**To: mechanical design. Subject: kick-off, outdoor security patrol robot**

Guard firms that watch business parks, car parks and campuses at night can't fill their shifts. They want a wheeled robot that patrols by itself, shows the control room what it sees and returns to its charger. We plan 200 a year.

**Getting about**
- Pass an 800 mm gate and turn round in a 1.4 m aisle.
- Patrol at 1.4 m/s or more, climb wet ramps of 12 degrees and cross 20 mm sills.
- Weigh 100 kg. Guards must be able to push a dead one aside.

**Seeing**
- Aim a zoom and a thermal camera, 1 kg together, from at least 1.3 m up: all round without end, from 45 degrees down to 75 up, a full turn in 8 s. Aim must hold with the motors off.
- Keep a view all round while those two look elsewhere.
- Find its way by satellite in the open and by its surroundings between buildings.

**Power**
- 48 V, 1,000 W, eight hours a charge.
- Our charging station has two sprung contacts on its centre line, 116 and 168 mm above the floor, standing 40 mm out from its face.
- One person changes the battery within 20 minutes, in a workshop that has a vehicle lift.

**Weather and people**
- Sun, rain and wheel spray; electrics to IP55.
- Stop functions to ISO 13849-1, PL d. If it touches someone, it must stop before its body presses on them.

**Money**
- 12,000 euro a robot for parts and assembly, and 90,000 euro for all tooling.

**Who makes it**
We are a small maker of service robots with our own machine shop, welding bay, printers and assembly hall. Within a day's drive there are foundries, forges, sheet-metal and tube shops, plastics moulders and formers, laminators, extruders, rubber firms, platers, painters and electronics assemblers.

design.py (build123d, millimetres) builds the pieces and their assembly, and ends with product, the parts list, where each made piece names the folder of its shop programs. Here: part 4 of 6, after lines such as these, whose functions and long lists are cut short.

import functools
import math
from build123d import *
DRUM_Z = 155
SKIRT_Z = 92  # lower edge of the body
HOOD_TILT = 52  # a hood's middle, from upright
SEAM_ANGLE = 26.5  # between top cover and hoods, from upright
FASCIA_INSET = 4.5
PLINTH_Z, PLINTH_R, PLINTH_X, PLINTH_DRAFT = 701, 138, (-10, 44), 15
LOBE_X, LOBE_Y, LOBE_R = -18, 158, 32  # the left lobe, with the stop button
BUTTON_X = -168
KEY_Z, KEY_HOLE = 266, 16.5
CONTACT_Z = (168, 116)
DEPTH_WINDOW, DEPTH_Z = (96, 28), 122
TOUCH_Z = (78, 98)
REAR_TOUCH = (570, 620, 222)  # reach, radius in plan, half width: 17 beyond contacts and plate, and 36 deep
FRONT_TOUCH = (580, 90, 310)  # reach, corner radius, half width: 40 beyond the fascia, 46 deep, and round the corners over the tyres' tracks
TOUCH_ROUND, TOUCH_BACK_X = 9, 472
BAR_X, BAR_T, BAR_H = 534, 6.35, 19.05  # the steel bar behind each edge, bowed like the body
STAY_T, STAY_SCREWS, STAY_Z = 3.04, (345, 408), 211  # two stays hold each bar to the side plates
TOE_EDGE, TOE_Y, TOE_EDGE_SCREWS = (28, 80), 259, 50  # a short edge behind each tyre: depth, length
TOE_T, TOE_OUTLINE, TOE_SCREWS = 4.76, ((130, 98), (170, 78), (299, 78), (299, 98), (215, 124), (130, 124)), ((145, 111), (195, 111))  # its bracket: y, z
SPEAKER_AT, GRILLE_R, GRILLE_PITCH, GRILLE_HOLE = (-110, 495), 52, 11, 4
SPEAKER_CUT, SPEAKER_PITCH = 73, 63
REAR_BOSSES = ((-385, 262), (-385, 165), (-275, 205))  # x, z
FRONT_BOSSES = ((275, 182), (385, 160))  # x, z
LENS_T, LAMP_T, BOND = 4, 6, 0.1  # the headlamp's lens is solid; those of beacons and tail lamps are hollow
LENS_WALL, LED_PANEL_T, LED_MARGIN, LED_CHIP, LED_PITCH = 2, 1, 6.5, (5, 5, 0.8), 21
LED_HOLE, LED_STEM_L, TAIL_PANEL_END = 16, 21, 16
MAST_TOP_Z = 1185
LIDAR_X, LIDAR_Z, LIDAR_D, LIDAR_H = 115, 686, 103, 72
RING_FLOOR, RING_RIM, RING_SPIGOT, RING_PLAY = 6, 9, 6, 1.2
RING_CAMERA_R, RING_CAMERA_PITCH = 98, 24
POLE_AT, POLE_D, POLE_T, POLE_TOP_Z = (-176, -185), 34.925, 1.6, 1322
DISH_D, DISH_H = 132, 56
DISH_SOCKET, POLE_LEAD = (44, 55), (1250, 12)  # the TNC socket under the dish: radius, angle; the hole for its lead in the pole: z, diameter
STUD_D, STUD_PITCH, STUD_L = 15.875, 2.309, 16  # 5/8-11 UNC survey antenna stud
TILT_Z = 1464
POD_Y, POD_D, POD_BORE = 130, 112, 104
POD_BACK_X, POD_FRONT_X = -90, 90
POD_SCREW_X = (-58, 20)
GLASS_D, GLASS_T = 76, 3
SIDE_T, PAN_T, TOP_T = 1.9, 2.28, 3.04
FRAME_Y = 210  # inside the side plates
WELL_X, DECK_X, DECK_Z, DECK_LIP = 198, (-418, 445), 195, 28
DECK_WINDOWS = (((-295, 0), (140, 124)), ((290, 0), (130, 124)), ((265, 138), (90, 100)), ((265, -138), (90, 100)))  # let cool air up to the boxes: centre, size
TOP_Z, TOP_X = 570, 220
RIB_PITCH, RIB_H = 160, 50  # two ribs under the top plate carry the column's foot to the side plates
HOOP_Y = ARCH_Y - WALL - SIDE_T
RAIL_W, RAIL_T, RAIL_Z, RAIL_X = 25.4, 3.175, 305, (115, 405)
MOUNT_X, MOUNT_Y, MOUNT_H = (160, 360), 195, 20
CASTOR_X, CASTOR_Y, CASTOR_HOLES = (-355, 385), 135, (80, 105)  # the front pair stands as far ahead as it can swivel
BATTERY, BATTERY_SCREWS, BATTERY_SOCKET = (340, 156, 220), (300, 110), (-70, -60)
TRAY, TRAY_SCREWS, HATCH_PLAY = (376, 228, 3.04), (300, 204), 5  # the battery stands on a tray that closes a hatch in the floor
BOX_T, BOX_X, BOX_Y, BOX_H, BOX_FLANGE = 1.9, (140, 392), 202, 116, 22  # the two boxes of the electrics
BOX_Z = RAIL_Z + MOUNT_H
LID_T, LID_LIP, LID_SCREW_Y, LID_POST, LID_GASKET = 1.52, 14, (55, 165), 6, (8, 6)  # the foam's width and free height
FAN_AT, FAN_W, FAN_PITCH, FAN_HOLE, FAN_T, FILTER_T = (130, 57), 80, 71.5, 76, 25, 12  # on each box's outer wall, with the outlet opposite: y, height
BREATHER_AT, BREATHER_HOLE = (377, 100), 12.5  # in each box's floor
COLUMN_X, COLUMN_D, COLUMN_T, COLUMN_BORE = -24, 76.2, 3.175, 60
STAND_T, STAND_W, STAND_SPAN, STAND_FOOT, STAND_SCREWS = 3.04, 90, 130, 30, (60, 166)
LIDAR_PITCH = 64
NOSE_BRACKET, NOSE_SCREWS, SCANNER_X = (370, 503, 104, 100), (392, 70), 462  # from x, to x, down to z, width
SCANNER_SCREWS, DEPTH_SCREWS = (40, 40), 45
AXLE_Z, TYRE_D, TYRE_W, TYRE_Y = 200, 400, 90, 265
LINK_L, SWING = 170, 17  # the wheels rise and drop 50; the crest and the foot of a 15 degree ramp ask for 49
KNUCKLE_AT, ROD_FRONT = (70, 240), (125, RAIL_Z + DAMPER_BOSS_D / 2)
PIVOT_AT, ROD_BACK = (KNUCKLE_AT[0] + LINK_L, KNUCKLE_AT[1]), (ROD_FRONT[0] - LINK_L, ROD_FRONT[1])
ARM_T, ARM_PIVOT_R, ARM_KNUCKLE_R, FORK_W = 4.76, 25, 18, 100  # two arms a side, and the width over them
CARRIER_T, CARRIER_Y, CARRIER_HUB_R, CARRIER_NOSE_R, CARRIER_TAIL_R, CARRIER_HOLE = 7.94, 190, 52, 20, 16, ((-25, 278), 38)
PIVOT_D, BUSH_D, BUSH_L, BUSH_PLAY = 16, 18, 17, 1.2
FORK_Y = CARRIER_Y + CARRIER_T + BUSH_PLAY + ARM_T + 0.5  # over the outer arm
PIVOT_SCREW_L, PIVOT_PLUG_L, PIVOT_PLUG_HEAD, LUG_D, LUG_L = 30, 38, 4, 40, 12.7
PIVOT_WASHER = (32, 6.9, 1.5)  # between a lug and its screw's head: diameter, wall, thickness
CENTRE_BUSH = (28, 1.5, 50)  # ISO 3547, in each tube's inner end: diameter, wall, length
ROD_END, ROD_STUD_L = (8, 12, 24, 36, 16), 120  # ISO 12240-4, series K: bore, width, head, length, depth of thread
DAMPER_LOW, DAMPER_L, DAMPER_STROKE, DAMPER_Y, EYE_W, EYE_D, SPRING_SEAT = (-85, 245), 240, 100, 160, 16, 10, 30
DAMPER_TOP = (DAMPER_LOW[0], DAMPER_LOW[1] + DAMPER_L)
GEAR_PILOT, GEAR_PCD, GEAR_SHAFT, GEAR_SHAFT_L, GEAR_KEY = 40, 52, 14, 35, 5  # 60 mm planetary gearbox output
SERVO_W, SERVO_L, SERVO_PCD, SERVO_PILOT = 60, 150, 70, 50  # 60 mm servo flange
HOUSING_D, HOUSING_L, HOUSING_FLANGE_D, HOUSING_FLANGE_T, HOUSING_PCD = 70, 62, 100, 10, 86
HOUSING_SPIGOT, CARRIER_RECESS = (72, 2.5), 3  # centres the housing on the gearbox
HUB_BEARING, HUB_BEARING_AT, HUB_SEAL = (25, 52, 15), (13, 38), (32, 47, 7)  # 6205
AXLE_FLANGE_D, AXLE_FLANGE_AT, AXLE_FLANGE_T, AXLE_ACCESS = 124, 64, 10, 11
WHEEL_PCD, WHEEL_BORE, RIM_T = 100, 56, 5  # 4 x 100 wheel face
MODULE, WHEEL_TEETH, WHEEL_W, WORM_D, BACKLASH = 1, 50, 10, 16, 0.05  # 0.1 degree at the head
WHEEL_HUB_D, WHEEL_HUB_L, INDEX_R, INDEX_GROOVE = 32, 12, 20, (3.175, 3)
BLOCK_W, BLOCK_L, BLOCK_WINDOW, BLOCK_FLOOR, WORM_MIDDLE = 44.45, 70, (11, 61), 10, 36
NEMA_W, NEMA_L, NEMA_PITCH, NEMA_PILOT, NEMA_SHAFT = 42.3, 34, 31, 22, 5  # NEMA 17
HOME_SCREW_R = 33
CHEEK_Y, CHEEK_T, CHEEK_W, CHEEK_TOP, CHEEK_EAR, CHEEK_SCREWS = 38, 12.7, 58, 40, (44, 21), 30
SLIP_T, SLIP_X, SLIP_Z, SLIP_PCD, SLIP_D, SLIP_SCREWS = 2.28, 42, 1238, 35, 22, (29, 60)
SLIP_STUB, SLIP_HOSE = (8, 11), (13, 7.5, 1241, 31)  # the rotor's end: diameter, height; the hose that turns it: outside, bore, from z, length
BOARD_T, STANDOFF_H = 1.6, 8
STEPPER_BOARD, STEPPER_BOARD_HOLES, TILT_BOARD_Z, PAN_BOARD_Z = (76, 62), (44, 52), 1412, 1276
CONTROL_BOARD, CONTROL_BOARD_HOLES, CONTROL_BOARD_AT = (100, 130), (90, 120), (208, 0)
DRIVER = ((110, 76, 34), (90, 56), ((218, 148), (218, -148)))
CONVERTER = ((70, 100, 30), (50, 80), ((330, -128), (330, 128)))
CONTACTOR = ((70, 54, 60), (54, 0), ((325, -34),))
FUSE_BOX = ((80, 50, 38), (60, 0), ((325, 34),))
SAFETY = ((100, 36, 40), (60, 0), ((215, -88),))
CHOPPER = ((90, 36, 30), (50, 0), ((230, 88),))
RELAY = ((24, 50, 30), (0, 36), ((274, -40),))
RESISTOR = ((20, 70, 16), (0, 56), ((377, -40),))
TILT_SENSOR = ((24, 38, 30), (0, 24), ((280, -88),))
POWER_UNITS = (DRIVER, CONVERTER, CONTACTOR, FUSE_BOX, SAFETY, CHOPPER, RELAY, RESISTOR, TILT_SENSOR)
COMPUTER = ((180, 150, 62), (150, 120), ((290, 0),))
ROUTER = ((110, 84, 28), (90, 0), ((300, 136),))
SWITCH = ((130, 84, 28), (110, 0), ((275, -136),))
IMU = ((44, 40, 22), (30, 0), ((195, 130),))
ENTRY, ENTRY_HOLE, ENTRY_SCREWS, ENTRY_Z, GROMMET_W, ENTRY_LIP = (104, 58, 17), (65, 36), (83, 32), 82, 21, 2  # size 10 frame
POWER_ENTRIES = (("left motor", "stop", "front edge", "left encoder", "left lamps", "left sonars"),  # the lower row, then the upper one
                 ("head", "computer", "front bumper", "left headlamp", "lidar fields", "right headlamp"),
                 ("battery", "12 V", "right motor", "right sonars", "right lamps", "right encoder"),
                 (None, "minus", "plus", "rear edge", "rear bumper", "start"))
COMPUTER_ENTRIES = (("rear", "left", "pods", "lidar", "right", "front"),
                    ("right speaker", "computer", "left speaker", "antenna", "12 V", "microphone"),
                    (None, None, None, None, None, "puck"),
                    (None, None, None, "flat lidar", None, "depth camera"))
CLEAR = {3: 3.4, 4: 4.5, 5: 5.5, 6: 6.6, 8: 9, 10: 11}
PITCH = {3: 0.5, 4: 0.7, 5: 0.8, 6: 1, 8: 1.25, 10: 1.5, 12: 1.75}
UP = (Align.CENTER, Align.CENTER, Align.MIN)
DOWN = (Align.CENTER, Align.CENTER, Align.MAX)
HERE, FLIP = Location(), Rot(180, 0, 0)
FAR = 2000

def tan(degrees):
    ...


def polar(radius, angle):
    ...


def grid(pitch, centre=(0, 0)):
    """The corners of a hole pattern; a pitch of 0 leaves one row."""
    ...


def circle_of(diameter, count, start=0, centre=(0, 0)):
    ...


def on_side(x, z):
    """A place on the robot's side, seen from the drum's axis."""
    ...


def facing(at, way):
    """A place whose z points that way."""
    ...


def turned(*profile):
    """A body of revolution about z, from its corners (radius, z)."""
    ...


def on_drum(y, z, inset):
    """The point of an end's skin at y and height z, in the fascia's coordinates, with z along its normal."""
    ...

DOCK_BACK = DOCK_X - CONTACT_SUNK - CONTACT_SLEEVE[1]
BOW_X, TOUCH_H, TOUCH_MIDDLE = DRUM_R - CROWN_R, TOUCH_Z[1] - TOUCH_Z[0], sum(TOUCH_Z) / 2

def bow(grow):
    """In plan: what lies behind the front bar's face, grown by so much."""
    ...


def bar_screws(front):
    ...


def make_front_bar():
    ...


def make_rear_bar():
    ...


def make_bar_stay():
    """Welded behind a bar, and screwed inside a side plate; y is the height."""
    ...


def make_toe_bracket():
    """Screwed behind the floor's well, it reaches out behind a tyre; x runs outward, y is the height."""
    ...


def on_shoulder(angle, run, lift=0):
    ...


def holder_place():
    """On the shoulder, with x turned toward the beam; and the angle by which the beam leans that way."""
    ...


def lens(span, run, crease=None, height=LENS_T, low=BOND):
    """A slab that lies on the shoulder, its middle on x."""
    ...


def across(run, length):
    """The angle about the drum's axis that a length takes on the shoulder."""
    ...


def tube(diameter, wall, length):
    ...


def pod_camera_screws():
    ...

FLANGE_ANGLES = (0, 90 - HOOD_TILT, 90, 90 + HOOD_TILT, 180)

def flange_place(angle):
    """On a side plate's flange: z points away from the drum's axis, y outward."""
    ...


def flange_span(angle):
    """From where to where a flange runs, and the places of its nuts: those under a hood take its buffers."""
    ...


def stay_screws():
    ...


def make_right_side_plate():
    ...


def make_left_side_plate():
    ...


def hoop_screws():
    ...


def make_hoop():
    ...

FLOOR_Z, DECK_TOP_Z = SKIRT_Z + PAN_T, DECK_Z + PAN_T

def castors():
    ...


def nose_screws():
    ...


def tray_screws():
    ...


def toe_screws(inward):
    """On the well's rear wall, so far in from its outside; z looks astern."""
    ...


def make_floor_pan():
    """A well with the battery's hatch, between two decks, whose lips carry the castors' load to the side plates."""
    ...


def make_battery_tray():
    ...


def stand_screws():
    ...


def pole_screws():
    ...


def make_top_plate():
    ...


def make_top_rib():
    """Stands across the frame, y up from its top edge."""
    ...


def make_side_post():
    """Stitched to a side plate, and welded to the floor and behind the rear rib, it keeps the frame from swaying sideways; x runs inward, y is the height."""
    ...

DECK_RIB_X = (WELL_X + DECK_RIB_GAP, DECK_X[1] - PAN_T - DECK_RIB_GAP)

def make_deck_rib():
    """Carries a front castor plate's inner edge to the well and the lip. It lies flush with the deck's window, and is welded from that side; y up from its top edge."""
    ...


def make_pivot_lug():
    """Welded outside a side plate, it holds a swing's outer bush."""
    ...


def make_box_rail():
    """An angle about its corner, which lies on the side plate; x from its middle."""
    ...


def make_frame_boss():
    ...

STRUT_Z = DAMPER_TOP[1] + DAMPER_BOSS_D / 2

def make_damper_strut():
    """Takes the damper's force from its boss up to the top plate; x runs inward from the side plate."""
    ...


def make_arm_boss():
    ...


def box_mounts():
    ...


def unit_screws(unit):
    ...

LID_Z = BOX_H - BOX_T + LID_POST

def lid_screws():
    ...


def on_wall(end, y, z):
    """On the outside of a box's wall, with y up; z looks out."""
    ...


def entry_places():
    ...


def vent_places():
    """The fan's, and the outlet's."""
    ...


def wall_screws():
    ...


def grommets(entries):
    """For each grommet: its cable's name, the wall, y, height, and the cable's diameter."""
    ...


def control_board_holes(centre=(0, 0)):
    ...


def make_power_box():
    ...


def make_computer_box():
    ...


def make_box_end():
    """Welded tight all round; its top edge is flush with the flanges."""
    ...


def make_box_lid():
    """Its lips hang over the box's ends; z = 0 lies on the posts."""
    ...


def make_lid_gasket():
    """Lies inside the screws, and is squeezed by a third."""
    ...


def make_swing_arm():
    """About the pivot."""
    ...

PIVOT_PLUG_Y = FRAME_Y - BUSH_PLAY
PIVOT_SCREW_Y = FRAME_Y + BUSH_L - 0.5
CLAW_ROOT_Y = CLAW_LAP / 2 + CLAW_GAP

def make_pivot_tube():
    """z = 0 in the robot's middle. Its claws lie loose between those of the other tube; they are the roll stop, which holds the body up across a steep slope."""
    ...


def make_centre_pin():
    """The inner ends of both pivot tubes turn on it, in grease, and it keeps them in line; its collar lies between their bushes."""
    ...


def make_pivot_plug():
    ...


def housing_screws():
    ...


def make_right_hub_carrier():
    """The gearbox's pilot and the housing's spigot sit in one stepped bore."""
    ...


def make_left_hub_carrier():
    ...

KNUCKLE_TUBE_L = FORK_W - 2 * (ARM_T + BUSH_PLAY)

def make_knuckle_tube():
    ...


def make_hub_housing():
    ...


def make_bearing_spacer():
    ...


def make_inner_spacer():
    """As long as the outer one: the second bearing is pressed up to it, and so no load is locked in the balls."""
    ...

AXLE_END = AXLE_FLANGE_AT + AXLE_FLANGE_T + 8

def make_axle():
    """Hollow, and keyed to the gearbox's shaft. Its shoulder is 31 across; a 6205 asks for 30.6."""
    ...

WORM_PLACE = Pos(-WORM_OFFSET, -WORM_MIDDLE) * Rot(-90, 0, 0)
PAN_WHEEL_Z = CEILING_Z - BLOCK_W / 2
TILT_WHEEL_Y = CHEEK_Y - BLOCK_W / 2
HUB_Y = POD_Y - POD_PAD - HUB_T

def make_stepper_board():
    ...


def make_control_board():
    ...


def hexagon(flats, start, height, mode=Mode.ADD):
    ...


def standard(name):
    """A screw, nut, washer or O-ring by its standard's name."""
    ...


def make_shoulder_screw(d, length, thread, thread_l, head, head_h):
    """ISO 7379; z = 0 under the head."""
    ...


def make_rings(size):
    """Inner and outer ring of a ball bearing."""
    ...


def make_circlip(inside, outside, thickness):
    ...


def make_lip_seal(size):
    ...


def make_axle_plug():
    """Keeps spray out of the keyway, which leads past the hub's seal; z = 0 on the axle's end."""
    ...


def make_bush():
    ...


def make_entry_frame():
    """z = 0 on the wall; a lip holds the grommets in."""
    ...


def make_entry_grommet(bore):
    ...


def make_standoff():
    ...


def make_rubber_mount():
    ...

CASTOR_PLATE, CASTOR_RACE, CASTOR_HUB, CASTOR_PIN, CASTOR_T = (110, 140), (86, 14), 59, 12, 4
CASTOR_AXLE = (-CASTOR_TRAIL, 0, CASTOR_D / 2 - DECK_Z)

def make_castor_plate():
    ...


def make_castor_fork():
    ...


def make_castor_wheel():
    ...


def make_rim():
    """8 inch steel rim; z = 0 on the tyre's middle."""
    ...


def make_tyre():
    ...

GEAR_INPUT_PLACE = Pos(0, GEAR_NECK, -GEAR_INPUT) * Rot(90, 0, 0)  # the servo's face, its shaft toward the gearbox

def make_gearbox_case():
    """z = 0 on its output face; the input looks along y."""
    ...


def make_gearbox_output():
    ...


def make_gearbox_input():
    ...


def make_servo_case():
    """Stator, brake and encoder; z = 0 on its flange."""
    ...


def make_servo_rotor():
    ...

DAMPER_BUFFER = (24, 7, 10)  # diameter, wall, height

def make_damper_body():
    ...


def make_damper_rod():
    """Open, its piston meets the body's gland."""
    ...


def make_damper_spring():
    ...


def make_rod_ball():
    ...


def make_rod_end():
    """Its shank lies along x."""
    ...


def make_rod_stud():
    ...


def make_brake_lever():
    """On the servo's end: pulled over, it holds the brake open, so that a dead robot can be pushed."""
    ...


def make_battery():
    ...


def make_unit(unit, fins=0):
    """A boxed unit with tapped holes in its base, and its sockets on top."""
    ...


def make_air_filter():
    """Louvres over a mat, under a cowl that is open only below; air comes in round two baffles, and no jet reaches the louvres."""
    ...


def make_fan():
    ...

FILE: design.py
def make_speaker():
    """z = 0 under its flange."""
    with BuildPart() as speaker:
        with BuildSketch():
            RectangleRounded(78, 78, 10)
            with Locations(*grid((SPEAKER_PITCH, SPEAKER_PITCH))):
                Circle(CLEAR[4] / 2, mode=Mode.SUBTRACT)
        extrude(amount=2)
        add(turned((0, 0), (SPEAKER_CUT / 2 - 0.5, 0), (27, -20), (25, -20), (25, -34), (0, -34)))
        add(turned((0, 2), (34, 2), (10, -14), (0, -11)), mode=Mode.SUBTRACT)
    return speaker.part


def make_plug_in(hole, length, face):
    """A round sensor or lamp whose rim is z = 0."""
    r = hole / 2 - 0.05
    return turned((0, face), (r - 2, face), (r - 2, 0), (r, 0), (r, -length), (0, -length))


def make_led_panel(span, run, stem):
    """A flexible, potted panel that is stuck on the arch under a lens; its driver sits in a stem through the arch. In the lens's coordinates."""
    start, end, half = run[0] + LED_MARGIN, run[1] - LED_MARGIN, span / 2 - across(run[1], LED_MARGIN)
    step = across(run[0], LED_PITCH)
    rows, columns = math.ceil((end - start) / LED_PITCH), round(2 * half / step)
    with BuildPart() as panel:
        add(lens(2 * half, (start, end), None, LED_PANEL_T))
        with Locations(*[on_shoulder((j - (columns - 1) / 2) * step, start + (i + 0.5) * (end - start) / rows, BOND + LED_PANEL_T) for i in range(rows) for j in range(columns)]):
            Box(*LED_CHIP[:2], 2 * LED_CHIP[2])
        with Locations(on_shoulder(0, stem, BOND + 0.2)):
            Cylinder(LED_HOLE / 2 - 0.05, LED_STEM_L, align=DOWN)
    return panel.part


def make_control(hole, collar, height, length):
    """The body of a panel control; z = 0 on the panel."""
    r = math.floor(hole) / 2
    return turned((0, height), (collar / 2 - 1, height), (collar / 2, height - 1), (collar / 2, 0), (r, 0), (r, -length), (0, -length))


def make_panel_nut(hole, flats):
    with BuildPart() as nut:
        hexagon(flats, 0, 4)
        Hole(math.floor(hole) / 2)
    return nut.part


def make_mushroom():
    with BuildPart() as head:
        add(turned((0, 0), (9, 0), (9, 9), (20, 9), (20, 28), (0, 28)))
        fillet(head.edges().group_by(Axis.Z)[-1], 9)
    return head.part


def make_touch_edge(front):
    """A hollow rubber edge on an aluminium rail, which lies on its bar; in the bar's coordinates."""
    reach, radius, half_width = FRONT_TOUCH if front else REAR_TOUCH
    with BuildPart() as edge:
        with BuildSketch(Plane.XY.offset(TOUCH_Z[0])) as plan:
            if front:
                add(bow(reach - BAR_X))
            else:
                with Locations((reach - radius, 0)):
                    Circle(radius)
            with Locations((TOUCH_BACK_X, 0)):
                Rectangle(FAR, 2 * half_width, align=(Align.MIN, Align.CENTER), mode=Mode.INTERSECT)
            if not front:
                fillet(plan.vertices().group_by(Axis.X)[-1], TOUCH_ROUND + 3)
        extrude(amount=TOUCH_H)
        fillet([e for e in edge.edges() if e.center().X > TOUCH_BACK_X + 0.1 and e.bounding_box().size.Z < 0.1], TOUCH_ROUND if front else TOUCH_ROUND / 2)
        extrude(bow(0), FAR, dir=(0, 0, 1), mode=Mode.SUBTRACT)
        with Locations(*bar_screws(front)):
            Cylinder(2, 16, mode=Mode.SUBTRACT)
    return edge.part


def make_toe_edge():
    """z = 0 on its bracket."""
    depth, length = TOE_EDGE
    with BuildPart() as edge:
        Box(length, TOUCH_H, depth, align=UP)
        fillet(edge.edges().filter_by(Axis.X).group_by(Axis.Z)[-1], TOUCH_ROUND)
        with Locations(*grid((TOE_EDGE_SCREWS, 0))):
            Cylinder(2, 8, align=UP, mode=Mode.SUBTRACT)
    return edge.part


def make_lidar():
    r = LIDAR_D / 2
    with BuildPart() as lidar:
        add(turned((0, 0), (r, 0), (r, 19), (r - 4, 19), (r - 4, LIDAR_H - 8), (r, LIDAR_H - 8), (r, LIDAR_H - 2), (r - 2, LIDAR_H), (0, LIDAR_H)))
        with Locations(*grid((0, LIDAR_PITCH))):
            Cylinder(3, 10, align=UP, mode=Mode.SUBTRACT)
    return lidar.part


def make_lidar_window():
    return tube(LIDAR_D - 1, 3.5, LIDAR_H - 27)


def make_scanner():
    with BuildPart() as scanner:
        Box(60, 60, 48, align=UP)
        add(turned((0, 48), (27, 48), (24, 80), (0, 80)))
        with Locations(*grid(SCANNER_SCREWS)):
            Cylinder(2, 8, align=UP, mode=Mode.SUBTRACT)
    return scanner.part


def make_depth_camera():
    with BuildPart() as camera:
        with BuildSketch():
            SlotOverall(90, 25)
        extrude(amount=25)
        with Locations(*[(x, 0, 25) for x in (-30, -8, 20, 33)]):
            Hole(4, 1)
        with Locations(*grid((DEPTH_SCREWS, 0))):
            Cylinder(1.5, 6, align=UP, mode=Mode.SUBTRACT)
    return camera.part


def make_ring_camera():
    with BuildPart() as camera:
        Box(16, 38, 46, align=UP)
        with Locations((0, 0, 62)):
            Box(26, 38, 38)
            with Locations(facing((0, 0, 0), (1, 0, 0))):
                Cylinder(8, 24, align=UP)
        with Locations(*grid((0, RING_CAMERA_PITCH))):
            Cylinder(2, 8, align=UP, mode=Mode.SUBTRACT)
    return camera.part


def make_pod_camera(lens_d):
    """A camera block along x, with a foot that lies on the pod's outer wall."""
    with BuildPart() as camera:
        with Locations((sum(POD_SCREW_X) / 2, 0, 0)):
            with Locations((0, 20, 0)):
                Box(POD_SCREW_X[1] - POD_SCREW_X[0] + 14, POD_D, 16, align=(Align.CENTER, Align.MIN, Align.CENTER))
            Cylinder(POD_BORE / 2, FAR, rotation=(0, 90, 0), mode=Mode.INTERSECT)
        Box(100, 50, 58)
        with Locations(facing((0, 0, 0), (1, 0, 0))):
            Cylinder(lens_d / 2, POD_FRONT_X - 8, align=UP)
        with Locations(*pod_camera_screws()):
            Cylinder(2, 14, align=DOWN, mode=Mode.SUBTRACT)
    return camera.part


def make_glass():
    with BuildPart() as glass:
        Cylinder(GLASS_D / 2, GLASS_T, align=DOWN)
    return glass.part


def make_dish():
    """Satellite antenna: its white radome."""
    with BuildPart() as radome:
        add(turned((0, 32), (DISH_D / 2, 32), (DISH_D / 2, 38), (DISH_D / 2 - 22, DISH_H), (0, DISH_H)))
        fillet(radome.edges().group_by(Axis.Z)[-1], 30)
    return radome.part


DISH_SOCKET_Z = 8


def make_dish_base():
    with BuildPart() as base:
        add(turned((STUD_D / 2, 0), (POLE_D / 2, 0), (28, 20), (DISH_D / 2, 28), (DISH_D / 2, 32), (0, 32), (0, STUD_L + 2), (STUD_D / 2, STUD_L + 2)))
        with Locations((*polar(*DISH_SOCKET), DISH_SOCKET_Z)):
            Cylinder(7, 20, align=UP)
    return base.part


def make_stepper():
    with BuildPart() as motor:
        Box(NEMA_W, NEMA_W, NEMA_L, align=DOWN)
        chamfer(motor.edges().filter_by(Axis.Z), 4.5)
        Cylinder(NEMA_PILOT / 2 - 0.02, 2, align=UP)
        with Locations((0, 0, 2)):
            Hole(NEMA_SHAFT / 2 + 0.05, NEMA_L - 2)
        with Locations(*grid((NEMA_PITCH, NEMA_PITCH))):
            Hole(1.5, 4.5)
    return motor.part


def make_stepper_shaft():
    with BuildPart() as shaft:
        add(turned((0, 24), (NEMA_SHAFT / 2 - 0.01, 24), (NEMA_SHAFT / 2 - 0.01, 4.1 - NEMA_L), (0, 4.1 - NEMA_L)))
        with Locations((0, NEMA_SHAFT / 2 - 0.5, 9)):
            Box(10, 10, 20, align=(Align.CENTER, Align.MIN, Align.MIN), mode=Mode.SUBTRACT)
    return shaft.part


def make_home_sensor():
    """In a drive's coordinates: it looks down at the end of the wheel's groove."""
    with BuildPart() as sensor:
        with Locations((0, INDEX_R + 3, BLOCK_W / 2)):
            Box(12, 11, BLOCK_W / 2 - WHEEL_W / 2 - 2, align=DOWN)
        with Locations((0, HOME_SCREW_R - 1, BLOCK_W / 2)):
            Box(12, 11, 3, align=DOWN)
        with Locations((0, HOME_SCREW_R)):
            Hole(CLEAR[3] / 2)
    return sensor.part


def make_slip_ring():
    """A capsule; z = 0 on its flange."""
    bore = SLIP_STUB[0] / 2 + 0.05
    with BuildPart() as capsule:
        add(turned((bore, 0), (22.2, 0), (22.2, -2.4), (SLIP_D / 2, -2.4), (SLIP_D / 2, -28), (0, -28), (0, -22), (bore, -22)))
        with Locations(*circle_of(SLIP_PCD, 3)):
            Hole(CLEAR[3] / 2)
    return capsule.part


def make_slip_rotor():
    stub, top = SLIP_STUB[0] / 2, SLIP_STUB[1]
    return turned((0, -21.9), (stub, -21.9), (stub, top), (0, top))


def make_slip_hose():
    """Grips the rotor and the spindle's bore, and is free between them, so that the rotor is turned without being forced into line."""
    outside, bore, _, length = SLIP_HOSE
    return tube(outside, (outside - bore) / 2, length)


# ---------------------------------------------------------------- Assembly

PIECES, PLACES = {}, {}
ASA, NYLON, FOAM, STEEL, SHEET, ALLOY, C45 = "ASA", "PA12", "foam", "structural steel S355", "aluminium 5052-H32", "aluminium 6061-T6", "steel C45"
WHITE, BLACK, GREY, PAINT, FRAME = "white plastic", "black plastic", "#66686b plastic", "white paint", "dark grey paint"
CHROMOLY = "alloy steel 42CrMo4"
PLATED, STAINLESS = {"finish": "zinc steel"}, {"material": "stainless steel 304", "finish": "stainless steel"}
BLACKENED = {**STAINLESS, "finish": "blackened steel"}


def copies(name, shape, places, entry):
    PIECES[name] = entry
    places = [places] if isinstance(places, Location) else list(places)
    PLACES.update({f"{name}-{k}": place for k, place in enumerate(places, 1)})
    return [place * shape for place in places]


def made(name, maker, material, finish, places, **more):
    return copies(name, maker(), places, {"folder": maker.__name__[5:], "material": material, "finish": finish, **more})


def bought(name, shape, sold_as, material, finish, grams, places, **more):
    return copies(name, shape, places, {"bought": sold_as, "material": material, "finish": finish, "grams": grams, **more})


def fasteners(name, sold_as, places, kind=PLATED):
    return copies(name, standard(sold_as), places, {"bought": sold_as, **kind})


def ring(name, number, size, which, places):
    return copies(name, make_rings(size)[which], places, {"bought": f"BEARING {number}"})


def threads(size, depth, places, male=False, pitch=None):
    """Threads that run from each place down its z."""
    places = [place if isinstance(place, Location) else Pos(*place) for place in places]
    return [{"male": male, "d": size, "pitch": pitch or PITCH[size], "from": list(place.position), "to": list((place * Pos(0, 0, -depth)).position)} for place in places]


def at(frames, *places):
    """Every place in every frame."""
    frames = [frames] if isinstance(frames, Location) else frames
    return [frame * place for frame in frames for place in places]


def above(points, z=0):
    return [Pos(x, y, z) for x, y in points]


def below(points, z=0):
    return [Pos(x, y, z) * Rot(180, 0, 0) for x, y in points]


AXIS = Pos(0, 0, DRUM_Z)
RIGHT, REAR = AXIS * Rot(90, 0, 0), AXIS * Rot(0, -90, 0)
LEFT, FRONT = Rot(0, 0, 180) * RIGHT, Rot(0, 0, 180) * REAR


def sides(*places):
    """Places on the right side, then their twins on the left."""
    twins = [Plane((-p.origin.X, p.origin.Y, p.origin.Z), (p.x_dir.X, -p.x_dir.Y, -p.x_dir.Z), (-p.z_dir.X, p.z_dir.Y, p.z_dir.Z)).location for p in map(Plane, places)]
    return at(RIGHT, *places) + at(LEFT, *twins)


def flat_sides(place, thickness):
    """A flat piece on the right side, and the same way round on the left."""
    return [RIGHT * place, RIGHT * place * Pos(0, 0, -2 * place.position.Z - thickness)]


def lenses(angle):
    return [RIGHT * Rot(0, 0, angle), LEFT * Rot(0, 0, 180 - angle)]


def every(*names):
    return [copy for name in names for copy in PLACES if copy.rpartition("-")[0] == name]


def share(k, *names, of=2):
    """The copies that belong to one of two sides, ends or drives."""
    lists = [every(name) for name in names]
    return [copy for all_of in lists for copy in all_of[k * len(all_of) // of:(k + 1) * len(all_of) // of]]


def pairs(first, second, how):
    """Joins each copy to its share of the other's copies."""
    ones, others = (every(names) if isinstance(names, str) else names for names in (first, second))
    return [[one, others[k * len(others) // len(ones)], how] for k, one in enumerate(ones)]


def point(place):
    return [round(v, 4) for v in place.position]


def way(place, local=(0, 0, 1)):
    return [round(v, 6) for v in (place * Pos(local)).position - place.position]


def put(names, *moves):
    """A step of assembly; the moves lead from the place outward."""
    names = [names] if isinstance(names, str) else names
    if len(moves) > 1:
        return [{"put": names, "path": [list(move) for move in moves]}]
    return [{"put": names, **({"from": list(Vector(moves[0]).normalized()), "travel": Vector(moves[0]).length} if moves else {})}]


def drive_in(names, travel=60):
    """Steps that bring copies in along their own axes."""
    steps = {}
    for name in names:
        steps.setdefault(tuple(way(PLACES[name], (0, 0, travel))), []).append(name)
    return [step for move, group in steps.items() for step in put(group, move)]


def bench(name, steps, *moves):
    """A group that is built aside, and then put in."""
    return [{"group": name, "steps": steps}] + put(f"@{name}", *moves)


def cable(d, *corners, finish="black rubber"):
    """A cable in straight runs with bends of four diameters, or as much as fits where room is short. A name among the corners is the body from there on."""
    body, route = "frame", []
    for corner in corners:
        if isinstance(corner, str):
            body = corner
        else:
            route.append((body, corner.position if isinstance(corner, Location) else Vector(corner)))
    runs = [b - a for (_, a), (_, b) in zip(route, route[1:])]
    halves = [0] + [tan(a.get_angle(b) / 2) for a, b in zip(runs, runs[1:])] + [0]
    radii = [run.length / max(a + b, 0.01) - 0.2 for run, a, b in zip(runs, halves, halves[1:])]
    backs = [0] + [half * min(4 * d, a, b) for half, a, b in zip(halves[1:], radii, radii[1:])] + [0]
    through = [[route[k + end][0], [round(v, 2) for v in route[k + end][1] + run.normalized() * backs[k + end] * (1 - 2 * end)], [round(v, 4) for v in run.normalized()]] for k, run in enumerate(runs) for end in (0, 1)]
    return {"d": d, "finish": finish, "through": through}


if __name__ == "__main__":
    ends, hoods = [REAR, FRONT], [Rot(0, 0, a) * AXIS * Rot(0, HOOD_TILT, 0) for a in (180, 0)]
    carriers = sides(Pos(*on_side(0, AXLE_Z), CARRIER_Y))
    hubs, servos, wheels = at(carriers, Pos(0, 0, CARRIER_T)), at(carriers, GEAR_INPUT_PLACE), sides(Pos(*on_side(0, AXLE_Z), TYRE_Y))
    pivots, knuckles = (sides(Pos(*on_side(*xz), 0)) for xz in (PIVOT_AT, KNUCKLE_AT))
    forks = zip(*[flat_sides(Pos(*on_side(*PIVOT_AT), y), ARM_T) for y in (FORK_Y - ARM_T, FORK_Y - FORK_W)])
    knuckle_tubes = at(knuckles, Pos(0, 0, FORK_Y - FORK_W + ARM_T + BUSH_PLAY))
    rod_y = DAMPER_Y + (EYE_W - ROD_END[1]) / 2
    rod_eyes = [Plane((x, side * rod_y, z), (along, 0, 0), (0, -side, 0)).location for side in (-1, 1) for (x, z), along in ((ROD_FRONT, -1), (ROD_BACK, 1))]
    top_eyes, low_eyes = ([Pos(x, side * DAMPER_Y, z) for side in (-1, 1)] for x, z in (DAMPER_TOP, DAMPER_LOW))
    castor_places = above(castors(), DECK_Z)
    boxes = [Rot(0, 0, a) * Pos(0, 0, BOX_Z) for a in (180, 0)]
    power, computing = at(boxes, Pos(0, 0, BOX_T))
    lids, leads = at(boxes, Pos(0, 0, LID_Z)), [grommets(entries) for entries in (POWER_ENTRIES, COMPUTER_ENTRIES)]
    entries, (fans, outlets) = at(boxes, *entry_places()), (at(boxes, place) for place in vent_places())
    holders, fan_holes = [place * Rot(0, 0, a) for place, a in zip(sides(holder_place()[0]), (0, 180))], grid((FAN_PITCH, FAN_PITCH))
    contacts = at(REAR, *below([(z - DRUM_Z, 0) for z in CONTACT_Z], DOCK_BACK))
    terminals = at(contacts, Rot(0, 0, 90))
    control_board = power * Pos(*CONTROL_BOARD_AT, STANDOFF_H)
    plinth = {name: Pos(*xy, PLINTH_Z) for name, xy in (("start", (BUTTON_X, 0)), ("stop", (LOBE_X, LOBE_Y)), ("puck", (LOBE_X, -LOBE_Y)))}
    key_switch = REAR * on_drum(0, KEY_Z, FASCIA_INSET)
    stand, lidar, pole_top = Pos(LIDAR_X, 0, TOP_Z), Pos(LIDAR_X, 0, LIDAR_Z), Pos(*POLE_AT, POLE_TOP_Z)
    ring_floor = Pos(0, 0, MAST_TOP_Z + RING_FLOOR)
    scanner, depth_camera = Pos(SCANNER_X, 0, DECK_TOP_Z + STAND_T), Plane((NOSE_BRACKET[1], 0, DEPTH_Z), (0, 1, 0), (1, 0, 0)).location
    head, tilt_shaft = Pos(0, 0, TILT_Z), Plane((0, 0, TILT_Z), (-1, 0, 0), (0, 1, 0)).location
    drives = [Pos(0, 0, PAN_WHEEL_Z), tilt_shaft * Pos(0, 0, TILT_WHEEL_Y)]
    worms = at(drives, WORM_PLACE)
    cheeks = [Rot(0, 0, a) * tilt_shaft * Pos(0, 0, CHEEK_Y) for a in (0, 180)]
    boards = [Plane((SLIP_X + STANDOFF_H, 0, PAN_BOARD_Z), (0, 1, 0), (1, 0, 0)).location, cheeks[1] * Pos(0, TILT_BOARD_Z - TILT_Z, -STANDOFF_H) * Rot(0, 180, 0)]
    pods = [head * Rot(a, 0, 0) * Pos(0, POD_Y, 0) for a in (180, 0)]
    pod_hubs = [Plane((0, side * HUB_Y, TILT_Z), (1, 0, 0), (0, side, 0)).location for side in (-1, 1)]
    backs, bezels = at(pods, Pos(POD_BACK_X, 0, 0) * Rot(0, -90, 0)), at(pods, Pos(POD_FRONT_X, 0, 0) * Rot(0, 90, 0))
    head_covers = [head * Rot(0, 0, a) for a in (0, 180)]
    skirt_bosses = [on_side(*xz) for xz in REAR_BOSSES + FRONT_BOSSES]
    speaker_screws = grid((SPEAKER_PITCH, SPEAKER_PITCH), on_side(*SPEAKER_AT))
    castor_bolts = [xy for castor in castors() for xy in grid(CASTOR_HOLES, castor)]
    bars = [Rot(0, 0, 180), HERE]
    edge_screws = at(bars[0], *bar_screws(False)) + at(bars[1], *bar_screws(True)[:4], *at(bar_screws(True)[4:], Pos(0, 0, 0.2)))  # in the corners the heads bear on their rims
    toes = [Plane((-WELL_X - TOE_T * k, 0, 0), (0, side, 0), (side, 0, 0)).location for k, side in enumerate((-1, 1))]
    toe_edges = [Plane((-WELL_X - TOE_T, side * TOE_Y, TOUCH_MIDDLE), (0, -1, 0), (-1, 0, 0)).location for side in (-1, 1)]
    stay_places = [facing((x, side * FRAME_Y, z), (0, -side, 0)) for x, z in stay_screws() for side in (-1, 1)]
    seams = at(hoods, Rot(0, SEAM_ANGLE - HOOD_TILT, 0))

    def unit(name, spec, floor, sold_as, finish, grams, fins=0):
        return bought(name, make_unit(spec, fins), sold_as, "pa66" if finish == BLACK else "aluminium", finish, grams, at(floor, *above(spec[2])), threads=threads(4, 8, below(grid(spec[1]))))

    def entry_grommets(d):
        sold_as = f"slit grommet for a split cable entry and a {d} mm cable" if d else "blank grommet for a split cable entry"
        return bought(f"Grommet {d or 'blank'}", make_entry_grommet(d), sold_as, "rubber EPDM", "black rubber", 6,
                      [place * on_wall(end, y, z) for place, its in zip(boxes, leads) for _, end, y, z, bore in its if bore == d])

    def shoulder_screw(name, size, places):
        d, length, thread, thread_l = size[:4]
        return bought(name, make_shoulder_screw(*size), f"ISO 7379 shoulder bolt {d} x {length} with M{thread} thread", "steel", "blackened steel", round(0.0085 * d * d * (length + d)), places,
                      threads=threads(thread, thread_l, [(0, 0, -length)], True))

    def circlip(name, kind, d, groove, thickness, places):
        norm, sizes = (471, (groove, groove + 0.24 * d)) if kind == "shaft" else (472, (groove - 0.18 * d, groove))
        slot = thickness + (0.15 if thickness >= 2 else 0.1)
        return bought(name, make_circlip(*sizes, thickness), f"{kind} circlip DIN {norm} {d} x {thickness}, groove {groove} x {slot:g}", "spring steel", "blackened steel", round(d * thickness / 14, 1), places, flexible=True)

    def control(name, hole, sizes, sold_as, finish, grams, place):
        return bought(name, make_control(hole, *sizes), sold_as, "pa66", finish, grams, place, threads=threads(math.floor(hole), 12, [HERE], True, 1))

    def panel_nut(name, hole, flats, places):
        return bought(name, make_panel_nut(hole, flats), f"panel nut M{math.floor(hole)} x 1", "brass", "nickel", round(flats / 4), places, threads=threads(math.floor(hole), 4, [(0, 0, 4)], pitch=1))

    CASTOR, GEARBOX = "plate castor 160 x 40, offset 45, rubber, double ball race, 135 kg", "right-angle planetary gearbox 60 mm, 30:1, 44 N m rated, 88 peak, IP65"
    SERVO, STEPPER = "servo motor 60 mm, 48 V 400 W, 1.27 N m, 3000 rpm, with encoder and 24 V brake with hand release, IP65", "stepper motor NEMA 17 x 34, 0.26 N m, 1 A"
    DAMPER, WHEEL = "coil-over damper 290 mm open, stroke 100, with bump rubber, spring 2.2 N/mm, 266 free", "pneumatic wheel 400 x 90, steel rim 4 x 100"
    LIDAR, SLIP_RING = "lidar 16 lines, 12 V 8 W, IP67", "capsule slip ring 22 mm, 2 x 100 Mbit Ethernet and 10 x 2 A"
    HEAD_FOAM, BUSH = "self-adhesive closed-cell foam tape 3 x 1.5, cut to length", "flanged plain bush 16 x 18 x 17, flange 24, plastic"
    ROD_EYE = "rod end ISO 12240-4 K, 8 mm, female M8, maintenance-free"
    TOUCH_EDGE = "hollow rubber safety edge 20 high on an aluminium rail with M4 slide nuts, with switch strip, IP65"
    STOP_BUTTON, ANTENNA = "emergency stop button 22 mm, 40 mm head, twist release, 2 NC, IP65", "satellite survey antenna, 5/8-11 UNC, TNC socket, IP67"

    assembly = Compound(children=[
        *made("Floor pan", make_floor_pan, STEEL, FRAME, HERE),  # Floor pan
        *made("Right side plate", make_right_side_plate, STEEL, FRAME, RIGHT),  # Right side plate
        *made("Left side plate", make_left_side_plate, STEEL, FRAME, LEFT),  # Left side plate
        *made("Top plate", make_top_plate, STEEL, FRAME, Pos(0, 0, TOP_Z - TOP_T)),  # Top plate
        *made("Hoop", make_hoop, STEEL, FRAME, flat_sides(Pos(0, 0, HOOP_Y), SIDE_T)),  # Hoop
        *made("Top rib", make_top_rib, STEEL, FRAME, [Plane((COLUMN_X + end * RIB_PITCH / 2, 0, TOP_Z - TOP_T), (0, 1, 0), (1, 0, 0)).location for end in (-1, 1)]),  # Top rib
        *made("Side post", make_side_post, STEEL, FRAME, [Plane((COLUMN_X - (RIB_PITCH + SIDE_T + PAN_T) / 2, side * FRAME_Y, FLOOR_Z), (0, -side, 0), (-side, 0, 0)).location for side in (-1, 1)]),  # Side post

        *made("Deck rib", make_deck_rib, STEEL, FRAME, [Pos(sum(DECK_RIB_X) / 2, side * (DECK_WINDOWS[1][1][1] + SIDE_T) / 2, DECK_Z) * Rot(90, 0, 0) for side in (-1, 1)]),  # Deck rib
        *made("Pivot lug", make_pivot_lug, STEEL, FRAME, at(pivots, Pos(0, 0, FRAME_Y + SIDE_T))),  # Pivot lug
        *made("Box rail", make_box_rail, STEEL, FRAME, [Pos(end * sum(RAIL_X) / 2, side * FRAME_Y, RAIL_Z) * Rot(0, 0, 90 - 90 * side) * FLIP for side in (-1, 1) for end in (-1, 1)]),  # Box rail
        *made("Frame boss", make_frame_boss, STEEL, FRAME, sides(*below([on_side(*DAMPER_TOP), on_side(*ROD_FRONT)], FRAME_Y))),  # Frame boss
        *made("Damper strut", make_damper_strut, STEEL, FRAME, [Plane((DAMPER_TOP[0], side * FRAME_Y, STRUT_Z), (0, -side, 0), (-side, 0, 0)).location for side in (-1, 1)]),  # Damper strut
        *fasteners("Floor nut", "CLINCH M6", above(tray_screws(), FLOOR_Z) + below(nose_screws(), DECK_Z)),  # Floor nut
        *fasteners("Well nut", "CLINCH M5", at(toe_screws(PAN_T), FLIP)),  # Well nut
        *fasteners("Stay nut", "CLINCH M6", sides(*above([on_side(*xz) for xz in stay_screws()], FRAME_Y + SIDE_T))),  # Stay nut
        *fasteners("Flange nut", "CLINCH M5", sides(*[flange_place(a) * Pos(*xy, -SIDE_T) * FLIP for a in FLANGE_ANGLES for xy in flange_span(a)[1]])),  # Flange nut
        *fasteners("Hoop nut", "CLINCH M5", sides(*below(hoop_screws(), HOOP_Y))),  # Hoop nut
        *fasteners("Rail nut", "CLINCH M6", [Pos(end * x, side * MOUNT_Y, RAIL_Z - RAIL_T) * FLIP for side in (-1, 1) for end in (-1, 1) for x in MOUNT_X]),  # Rail nut
        *fasteners("Pole nut", "CLINCH M6", below(pole_screws(), TOP_Z - TOP_T)),  # Pole nut
        *fasteners("Stand nut", "CLINCH M5", below(stand_screws(), TOP_Z - TOP_T)),  # Stand nut
        *bought("Castor plate", make_castor_plate(), CASTOR, "zinc steel", "zinc steel", 723, castor_places),  # Castor plate
        *bought("Castor fork", make_castor_fork(), CASTOR, "zinc steel", "zinc steel", 912, castor_places),  # Castor fork
        *bought("Castor wheel", make_castor_wheel(), CASTOR, "rubber", "dark grey rubber", 667, at(castor_places, Pos(CASTOR_AXLE) * Rot(90, 0, 0))),  # Castor wheel
        *fasteners("Castor bolt", "ISO4017 M10x20", above(castor_bolts, DECK_TOP_Z)),  # Castor bolt
        *fasteners("Castor nut", "ISO10511 M10", below(castor_bolts, DECK_Z - CASTOR_T)),  # Castor nut
        *made("Rear bar", make_rear_bar, STEEL, "black paint", bars[0]),  # Rear bar
        *made("Front bar", make_front_bar, STEEL, "black paint", bars[1]),  # Front bar
        *made("Bar stay", make_bar_stay, STEEL, "black paint", at(bars, *[Pos(0, y, 0) * Rot(90, 0, 0) for y in (STAY_T - FRAME_Y, FRAME_Y)])),  # Bar stay
        *fasteners("Stay screw", "ISO4762 M6x10", at(stay_places, Pos(0, 0, STAY_T))),  # Stay screw
        *bought("Rear touch edge", make_touch_edge(False), TOUCH_EDGE, "rubber EPDM", "black rubber", 260, bars[0], threads=threads(4, 8, bar_screws(False))),  # Rear touch edge
        *bought("Front touch edge", make_touch_edge(True), TOUCH_EDGE, "rubber EPDM", "black rubber", 480, bars[1], threads=threads(4, 8, bar_screws(True))),  # Front touch edge
        *fasteners("Edge screw", "ISO7380 M4x12", at(edge_screws, Pos(0, 0, BAR_T)), STAINLESS),  # Edge screw
        *made("Toe bracket", make_toe_bracket, SHEET, "aluminium", toes),  # Toe bracket
        *fasteners("Toe bracket screw", "ISO7380 M5x10", toe_screws(-TOE_T), STAINLESS),  # Toe bracket screw
        *bought("Toe edge", make_toe_edge(), TOUCH_EDGE, "rubber EPDM", "black rubber", 45, toe_edges, threads=threads(4, 8, below(grid((TOE_EDGE_SCREWS, 0))))),  # Toe edge
        *fasteners("Toe edge screw", "ISO7380 M4x10", at(toe_edges, *below(grid((TOE_EDGE_SCREWS, 0)), -TOE_T)), STAINLESS),  # Toe edge screw

        *made("Pivot tube", make_pivot_tube, STEEL, FRAME, pivots),  # Pivot tube
        *made("Pivot plug", make_pivot_plug, STEEL, FRAME, at(pivots, Pos(0, 0, PIVOT_PLUG_Y))),  # Pivot plug
        *made("Swing arm", make_swing_arm, STEEL, FRAME, [place for fork in forks for place in fork]),  # Swing arm
        *bought("Pivot bush", make_bush(), BUSH, "filled pa6", "dark grey plastic", 1.6, at(pivots, Pos(0, 0, FRAME_Y) * FLIP)),  # Pivot bush
        *bought("Centre bush", tube(*CENTRE_BUSH), "plain bush 25 x 28 x 50, plastic", "filled pa6", "dark grey plastic", 9, at(pivots, Pos(0, 0, CLAW_ROOT_Y))),  # Centre bush
        *made("Centre pin", make_centre_pin, "stainless steel 303", "stainless steel", pivots[0]),  # Centre pin
        *bought("Pivot washer", tube(*PIVOT_WASHER), "thrust washer 18 x 32 x 1.5, plastic", "filled pa6", "dark grey plastic", 1.2, at(pivots, Pos(0, 0, FRAME_Y + SIDE_T + LUG_L))),  # Pivot washer
        *shoulder_screw("Pivot screw", (PIVOT_D, PIVOT_SCREW_L, 12, 18, 24, 11), at(pivots, Pos(0, 0, PIVOT_SCREW_Y))),  # Pivot screw
        *made("Right hub carrier", make_right_hub_carrier, STEEL, FRAME, carriers[0]),  # Right hub carrier
        *made("Left hub carrier", make_left_hub_carrier, STEEL, FRAME, carriers[1]),  # Left hub carrier
        *made("Knuckle tube", make_knuckle_tube, STEEL, FRAME, knuckle_tubes),  # Knuckle tube
        *made("Arm boss", make_arm_boss, STEEL, FRAME, sides(*below([on_side(*DAMPER_LOW), on_side(*ROD_BACK)], CARRIER_Y))),  # Arm boss
        *bought("Knuckle bush", make_bush(), BUSH, "filled pa6", "dark grey plastic", 1.6, at(knuckle_tubes, FLIP, Pos(0, 0, KNUCKLE_TUBE_L))),  # Knuckle bush
        *shoulder_screw("Knuckle screw", (PIVOT_D, FORK_W, 12, 18, 24, 11), at(knuckles, Pos(0, 0, FORK_Y))),  # Knuckle screw
        *fasteners("Knuckle washer", "ISO7089 M12", at(knuckles, Pos(0, 0, FORK_Y - FORK_W) * FLIP)),  # Knuckle washer
        *fasteners("Knuckle nut", "ISO10511 M12", at(knuckles, Pos(0, 0, FORK_Y - FORK_W - 2.5) * FLIP)),  # Knuckle nut
        *bought("Rod end", make_rod_end(), ROD_EYE, "steel", "zinc steel", 34, rod_eyes, threads=threads(8, ROD_END[4], [facing((ROD_END[3], 0, 0), (1, 0, 0))])),  # Rod end
        *bought("Rod ball", make_rod_ball(), ROD_EYE, "steel", "steel", 10, rod_eyes),  # Rod ball
        *bought("Rod stud", make_rod_stud(), f"threaded rod DIN 976 M8 x {ROD_STUD_L}, 8.8", "steel", "zinc steel", 39, at(rod_eyes[::2], facing((LINK_L / 2, 0, 0), (1, 0, 0))),
                threads=threads(8, ROD_STUD_L, [(0, 0, ROD_STUD_L / 2)], True)),  # Rod stud
        *fasteners("Rod nut", "ISO4035 M8", at(rod_eyes, facing((ROD_END[3], 0, 0), (1, 0, 0)))),  # Rod nut
        *fasteners("Rod screw", "ISO4762 M8x25", at(rod_eyes, Pos(0, 0, ROD_END[1] / 2))),  # Rod screw
        *bought("Damper body", make_damper_body(), DAMPER, "steel", "black paint", 330, top_eyes),  # Damper body
        *bought("Damper rod", make_damper_rod(), DAMPER, "steel", "chrome", 170, at(low_eyes, Rot(0, 180, 0))),  # Damper rod
        *bought("Damper spring", make_damper_spring(), DAMPER, "spring steel", "red paint", 150, at(low_eyes, Pos(0, 0, SPRING_SEAT))),  # Damper spring
        *bought("Damper buffer", tube(*DAMPER_BUFFER), DAMPER, "rubber", "black rubber", 4, at(low_eyes, Pos(0, 0, SPRING_SEAT))),  # Damper buffer
        *shoulder_screw("Damper screw", (EYE_D, EYE_W, 8, 13, 16, 7), sides(*below([on_side(*DAMPER_TOP), on_side(*DAMPER_LOW)], DAMPER_Y - EYE_W / 2))),  # Damper screw
        *bought("Gearbox case", make_gearbox_case(), GEARBOX, "steel", "aluminium", 1300, carriers,
                threads=threads(5, 10, circle_of(GEAR_PCD, 4, 45)) + threads(5, 12, at(GEAR_INPUT_PLACE, *below(circle_of(SERVO_PCD, 4, 45))))),  # Gearbox case
        *bought("Gearbox output", make_gearbox_output(), GEARBOX, "steel", "steel", 320, carriers),  # Gearbox output
        *bought("Gearbox input", make_gearbox_input(), GEARBOX, "steel", "steel", 180, servos),  # Gearbox input
        *fasteners("Gearbox screw", "ISO4762 M5x12", at(hubs, *above(circle_of(GEAR_PCD, 4, 45), -CARRIER_RECESS))),  # Gearbox screw
        *bought("Servo case", make_servo_case(), SERVO, "aluminium", "black paint", 1400, servos),  # Servo case
        *bought("Servo rotor", make_servo_rotor(), SERVO, "steel", "steel", 400, servos),  # Servo rotor
        *bought("Brake lever", make_brake_lever(), SERVO, "steel", "red paint", 45, servos),  # Brake lever
        *fasteners("Servo screw", "ISO4762 M5x16", at(servos, *below(circle_of(SERVO_PCD, 4, 45), -7))),  # Servo screw
        *made("Hub housing", make_hub_housing, ALLOY, "aluminium", hubs),  # Hub housing
        *fasteners("Housing screw", "ISO4762 M6x16", at(hubs, *above(housing_screws(), HOUSING_FLANGE_T))),  # Housing screw
        *ring("Hub inner ring", 6205, HUB_BEARING, 0, at(hubs, *[Pos(0, 0, z) for z in HUB_BEARING_AT])),  # Hub inner ring
        *ring("Hub outer ring", 6205, HUB_BEARING, 1, at(hubs, *[Pos(0, 0, z) for z in HUB_BEARING_AT])),  # Hub outer ring
        *made("Bearing spacer", make_bearing_spacer, ALLOY, "aluminium", at(hubs, Pos(0, 0, HUB_BEARING_AT[0] + HUB_BEARING[2]))),  # Bearing spacer
        *made("Inner spacer", make_inner_spacer, C45, "blackened steel", at(hubs, Pos(0, 0, HUB_BEARING_AT[0] + HUB_BEARING[2]))),  # Inner spacer
        *circlip("Hub circlip", "bore", 52, 55, 2, at(hubs, Pos(0, 0, HUB_BEARING_AT[0]) * FLIP)),  # Hub circlip
        *circlip("Axle circlip", "shaft", 25, 23.9, 1.2, at(hubs, Pos(0, 0, HUB_BEARING_AT[0]) * FLIP)),  # Axle circlip
        *bought("Hub seal", make_lip_seal(HUB_SEAL), "radial lip seal 32 x 47 x 7, nbr", "rubber", "black rubber", 14.6, at(hubs, Pos(0, 0, HOUSING_L) * FLIP)),  # Hub seal
        *made("Axle", make_axle, CHROMOLY, "zinc steel", hubs),  # Axle
        *bought("Axle plug", make_axle_plug(), "rubber blanking plug 20 mm, nbr", "rubber", "black rubber", 5, at(hubs, Pos(0, 0, AXLE_END))),  # Axle plug
        *bought("Rim", make_rim(), WHEEL, "steel", "grey paint", 1500, wheels),  # Rim
        *bought("Tyre", make_tyre(), WHEEL, "rubber", "black rubber", 1900, wheels),  # Tyre
        *fasteners("Wheel bolt", "ISO4017 M10x16", at(hubs, *above(circle_of(WHEEL_PCD, 4, 45), AXLE_FLANGE_AT + AXLE_FLANGE_T + RIM_T))),  # Wheel bolt

        *bought("Battery", make_battery(), "lithium battery 48 V 35 Ah, in a sealed case, with protection, thermistor, and a charge port that blocks back-feed", "lithium cells in an aluminium case", "blue paint", 14500, Pos(0, 0, SKIRT_Z),
                threads=threads(6, 10, below(grid(BATTERY_SCREWS)))),  # Battery
        *made("Battery tray", make_battery_tray, SHEET, "aluminium", Pos(0, 0, SKIRT_Z - TRAY[2])),  # Battery tray
        *fasteners("Battery screw", "ISO7380 M6x10", below(grid(BATTERY_SCREWS), SKIRT_Z - TRAY[2]), STAINLESS),  # Battery screw
        *fasteners("Tray screw", "ISO7380 M6x12", below(tray_screws(), SKIRT_Z - TRAY[2]), STAINLESS),  # Tray screw
        *bought("Rubber mount", make_rubber_mount(), "rubber mount 20 x 20 M6, short stud and tapped hole", "rubber", "black rubber", 16, at(boxes, *above(box_mounts(), -MOUNT_H)),
                threads=threads(6, 8, [HERE], True) + threads(6, 7, [(0, 0, MOUNT_H)])),  # Rubber mount
        *made("Power box", make_power_box, SHEET, "aluminium", boxes[0]),  # Power box
        *made("Computer box", make_computer_box, SHEET, "aluminium", boxes[1]),  # Computer box
        *made("Box end", make_box_end, SHEET, "aluminium", at(boxes, *[Pos(0, y, 0) * Rot(90, 0, 0) for y in (-BOX_Y, BOX_Y + BOX_T)])),  # Box end
        *fasteners("Lid post", f"STANDOFF M4x{LID_POST}", at(boxes, *above(lid_screws(), BOX_H - BOX_T))),  # Lid post
        *made("Box lid", make_box_lid, SHEET, "aluminium", lids),  # Box lid
        *made("Lid gasket", make_lid_gasket, FOAM, "black rubber", lids),  # Lid gasket
        *fasteners("Lid screw", "ISO4762 M4x8", at(lids, *above(lid_screws(), LID_T))),  # Lid screw
        *fasteners("Box screw", "ISO4762 M6x8", at([power, computing], *above(box_mounts()))),  # Box screw
        *fasteners("Wall nut", "CLINCH M4", at(boxes, *at(wall_screws(), Pos(0, 0, -BOX_T) * FLIP))),  # Wall nut
        *bought("Cable entry", make_entry_frame(), "split cable entry frame, size 10, for six grommets, with its gasket moulded on, IP65", "pa66", BLACK, 55, entries),  # Cable entry
        *entry_grommets(0),  # Grommet blank
        *entry_grommets(4),  # Grommet 4
        *entry_grommets(6),  # Grommet 6
        *entry_grommets(7),  # Grommet 7
        *entry_grommets(10),  # Grommet 10
        *fasteners("Entry screw", "ISO4762 M4x25", at(entries, *above(grid(ENTRY_SCREWS), ENTRY[2]))),  # Entry screw
        *bought("Fan", make_fan(), "axial fan 80 mm, 12 V 2 W, 60 m3/h, IP55", "pbt", BLACK, 74, fans),  # Fan
        *bought("Air filter", make_air_filter(), "filter for an 80 mm fan, with gasket and hose-proof cowl, IP56", "ABS", BLACK, 70, [place for fan, outlet in zip(fans, outlets) for place in (fan * Pos(0, 0, FAN_T), outlet)]),  # Air filter
        *fasteners("Fan screw", "ISO4762 M4x45", at(fans, *above(fan_holes, FAN_T + FILTER_T))),  # Fan screw
        *fasteners("Filter screw", "ISO4762 M4x20", at(outlets, *above(fan_holes, FILTER_T))),  # Filter screw
        *control("Breather", BREATHER_HOLE, (17, 7, 12), "breather and drain plug M12, with its seal, IP66", BLACK, 4, at(boxes, *below([BREATHER_AT]))),  # Breather
        *panel_nut("Breather nut", BREATHER_HOLE, 17, at([power, computing], Pos(BREATHER_AT))),  # Breather nut
        *fasteners("Box nut", "CLINCH M3", at(boxes[0], *below(control_board_holes(CONTROL_BOARD_AT)))),  # Box nut
        *unit("Servo driver", DRIVER, power, "servo driver 48 V, 15 A rated, 30 A peak, CAN, with safe torque off, safe direction and safely limited speed", "black paint", 350, 5),  # Servo driver
        *unit("Converter 24 V", CONVERTER[:2] + (CONVERTER[2][:1],), power, "DC converter 48 V to 24 V 5 A", "aluminium", 300, 2),  # Converter 24 V
        *unit("Converter 12 V", CONVERTER[:2] + (CONVERTER[2][1:],), power, "DC converter 48 V to 12 V 15 A", "aluminium", 320, 2),  # Converter 12 V
        *unit("Contactor", CONTACTOR, power, "contactor 48 V 80 A, coil 24 V, with mirror contact", BLACK, 350),  # Contactor
        *unit("Precharge relay", RELAY, power, "relay 60 V DC 5 A, coil 24 V 1 W, with mirror contact", BLACK, 45),  # Precharge relay
        *unit("Precharge resistor", RESISTOR, power, "resistor 47 ohm 50 W in an aluminium case, with a 130 C thermal fuse", "aluminium", 45),  # Precharge resistor
        *unit("Brake chopper", CHOPPER, power, "brake chopper 56 V, with its 4 ohm resistor, 500 J a stop", "aluminium", 160, 2),  # Brake chopper
        *unit("Safety controller", SAFETY, power, "safety controller 24 V 3 W, two channels, PL d, for a stop button, two chains of 8k2 edges, a lidar's field outputs and a tilt sensor", "yellow paint", 180),  # Safety controller
        *unit("Tilt sensor", TILT_SENSOR, power, "two-channel tilt sensor, two axes, 24 V 1 W, PL d", "yellow paint", 60),  # Tilt sensor
        *unit("Fuse box", FUSE_BOX, power, "fuse box 58 V: drives 40 A, converters 10 A, charging 15 A", BLACK, 150),  # Fuse box
        *unit("Computer", COMPUTER, computing, "fanless computer 12 V 45 W, with CAN, audio amplifier and satellite receiver", "black paint", 1700, 10),  # Computer
        *unit("Router", ROUTER, computing, "5G router 12 V 8 W", "dark grey paint", 320),  # Router
        *unit("Network switch", SWITCH, computing, "network switch 10 ports, 12 V 5 W, that feeds 12 V to its ports", "dark grey paint", 350),  # Network switch
        *unit("Inertial unit", IMU, computing, "inertial unit 5 V, USB", "orange paint", 50),  # Inertial unit
        *fasteners("Power unit screw", "ISO7380 M4x8", at(boxes[0], *below([xy for u in POWER_UNITS for xy in unit_screws(u)]))),  # Power unit screw
        *fasteners("Computer unit screw", "ISO7380 M4x8", at(boxes[1], *below([xy for u in (COMPUTER, ROUTER, SWITCH, IMU) for xy in unit_screws(u)]))),  # Computer unit screw
        *made("Control board", make_control_board, "FR4", "green plastic", control_board),  # Control board
        *made("Stepper board", make_stepper_board, "FR4", "green plastic", boards),  # Stepper board
        *bought("Standoff", make_standoff(), "brass standoff M3 x 8, male and female", "brass", "brass", 1.8,
                at(control_board, *above(control_board_holes(), -STANDOFF_H)) + at(boards, *above(grid(STEPPER_BOARD_HOLES), -STANDOFF_H)),
                threads=threads(3, 6, [HERE], True) + threads(3, 6, [(0, 0, STANDOFF_H)])),  # Standoff
        *fasteners("Board screw", "ISO4762 M3x6", at(control_board, *above(control_board_holes(), BOARD_T)) + at(boards, *above(grid(STEPPER_BOARD_HOLES), BOARD_T))),  # Board screw
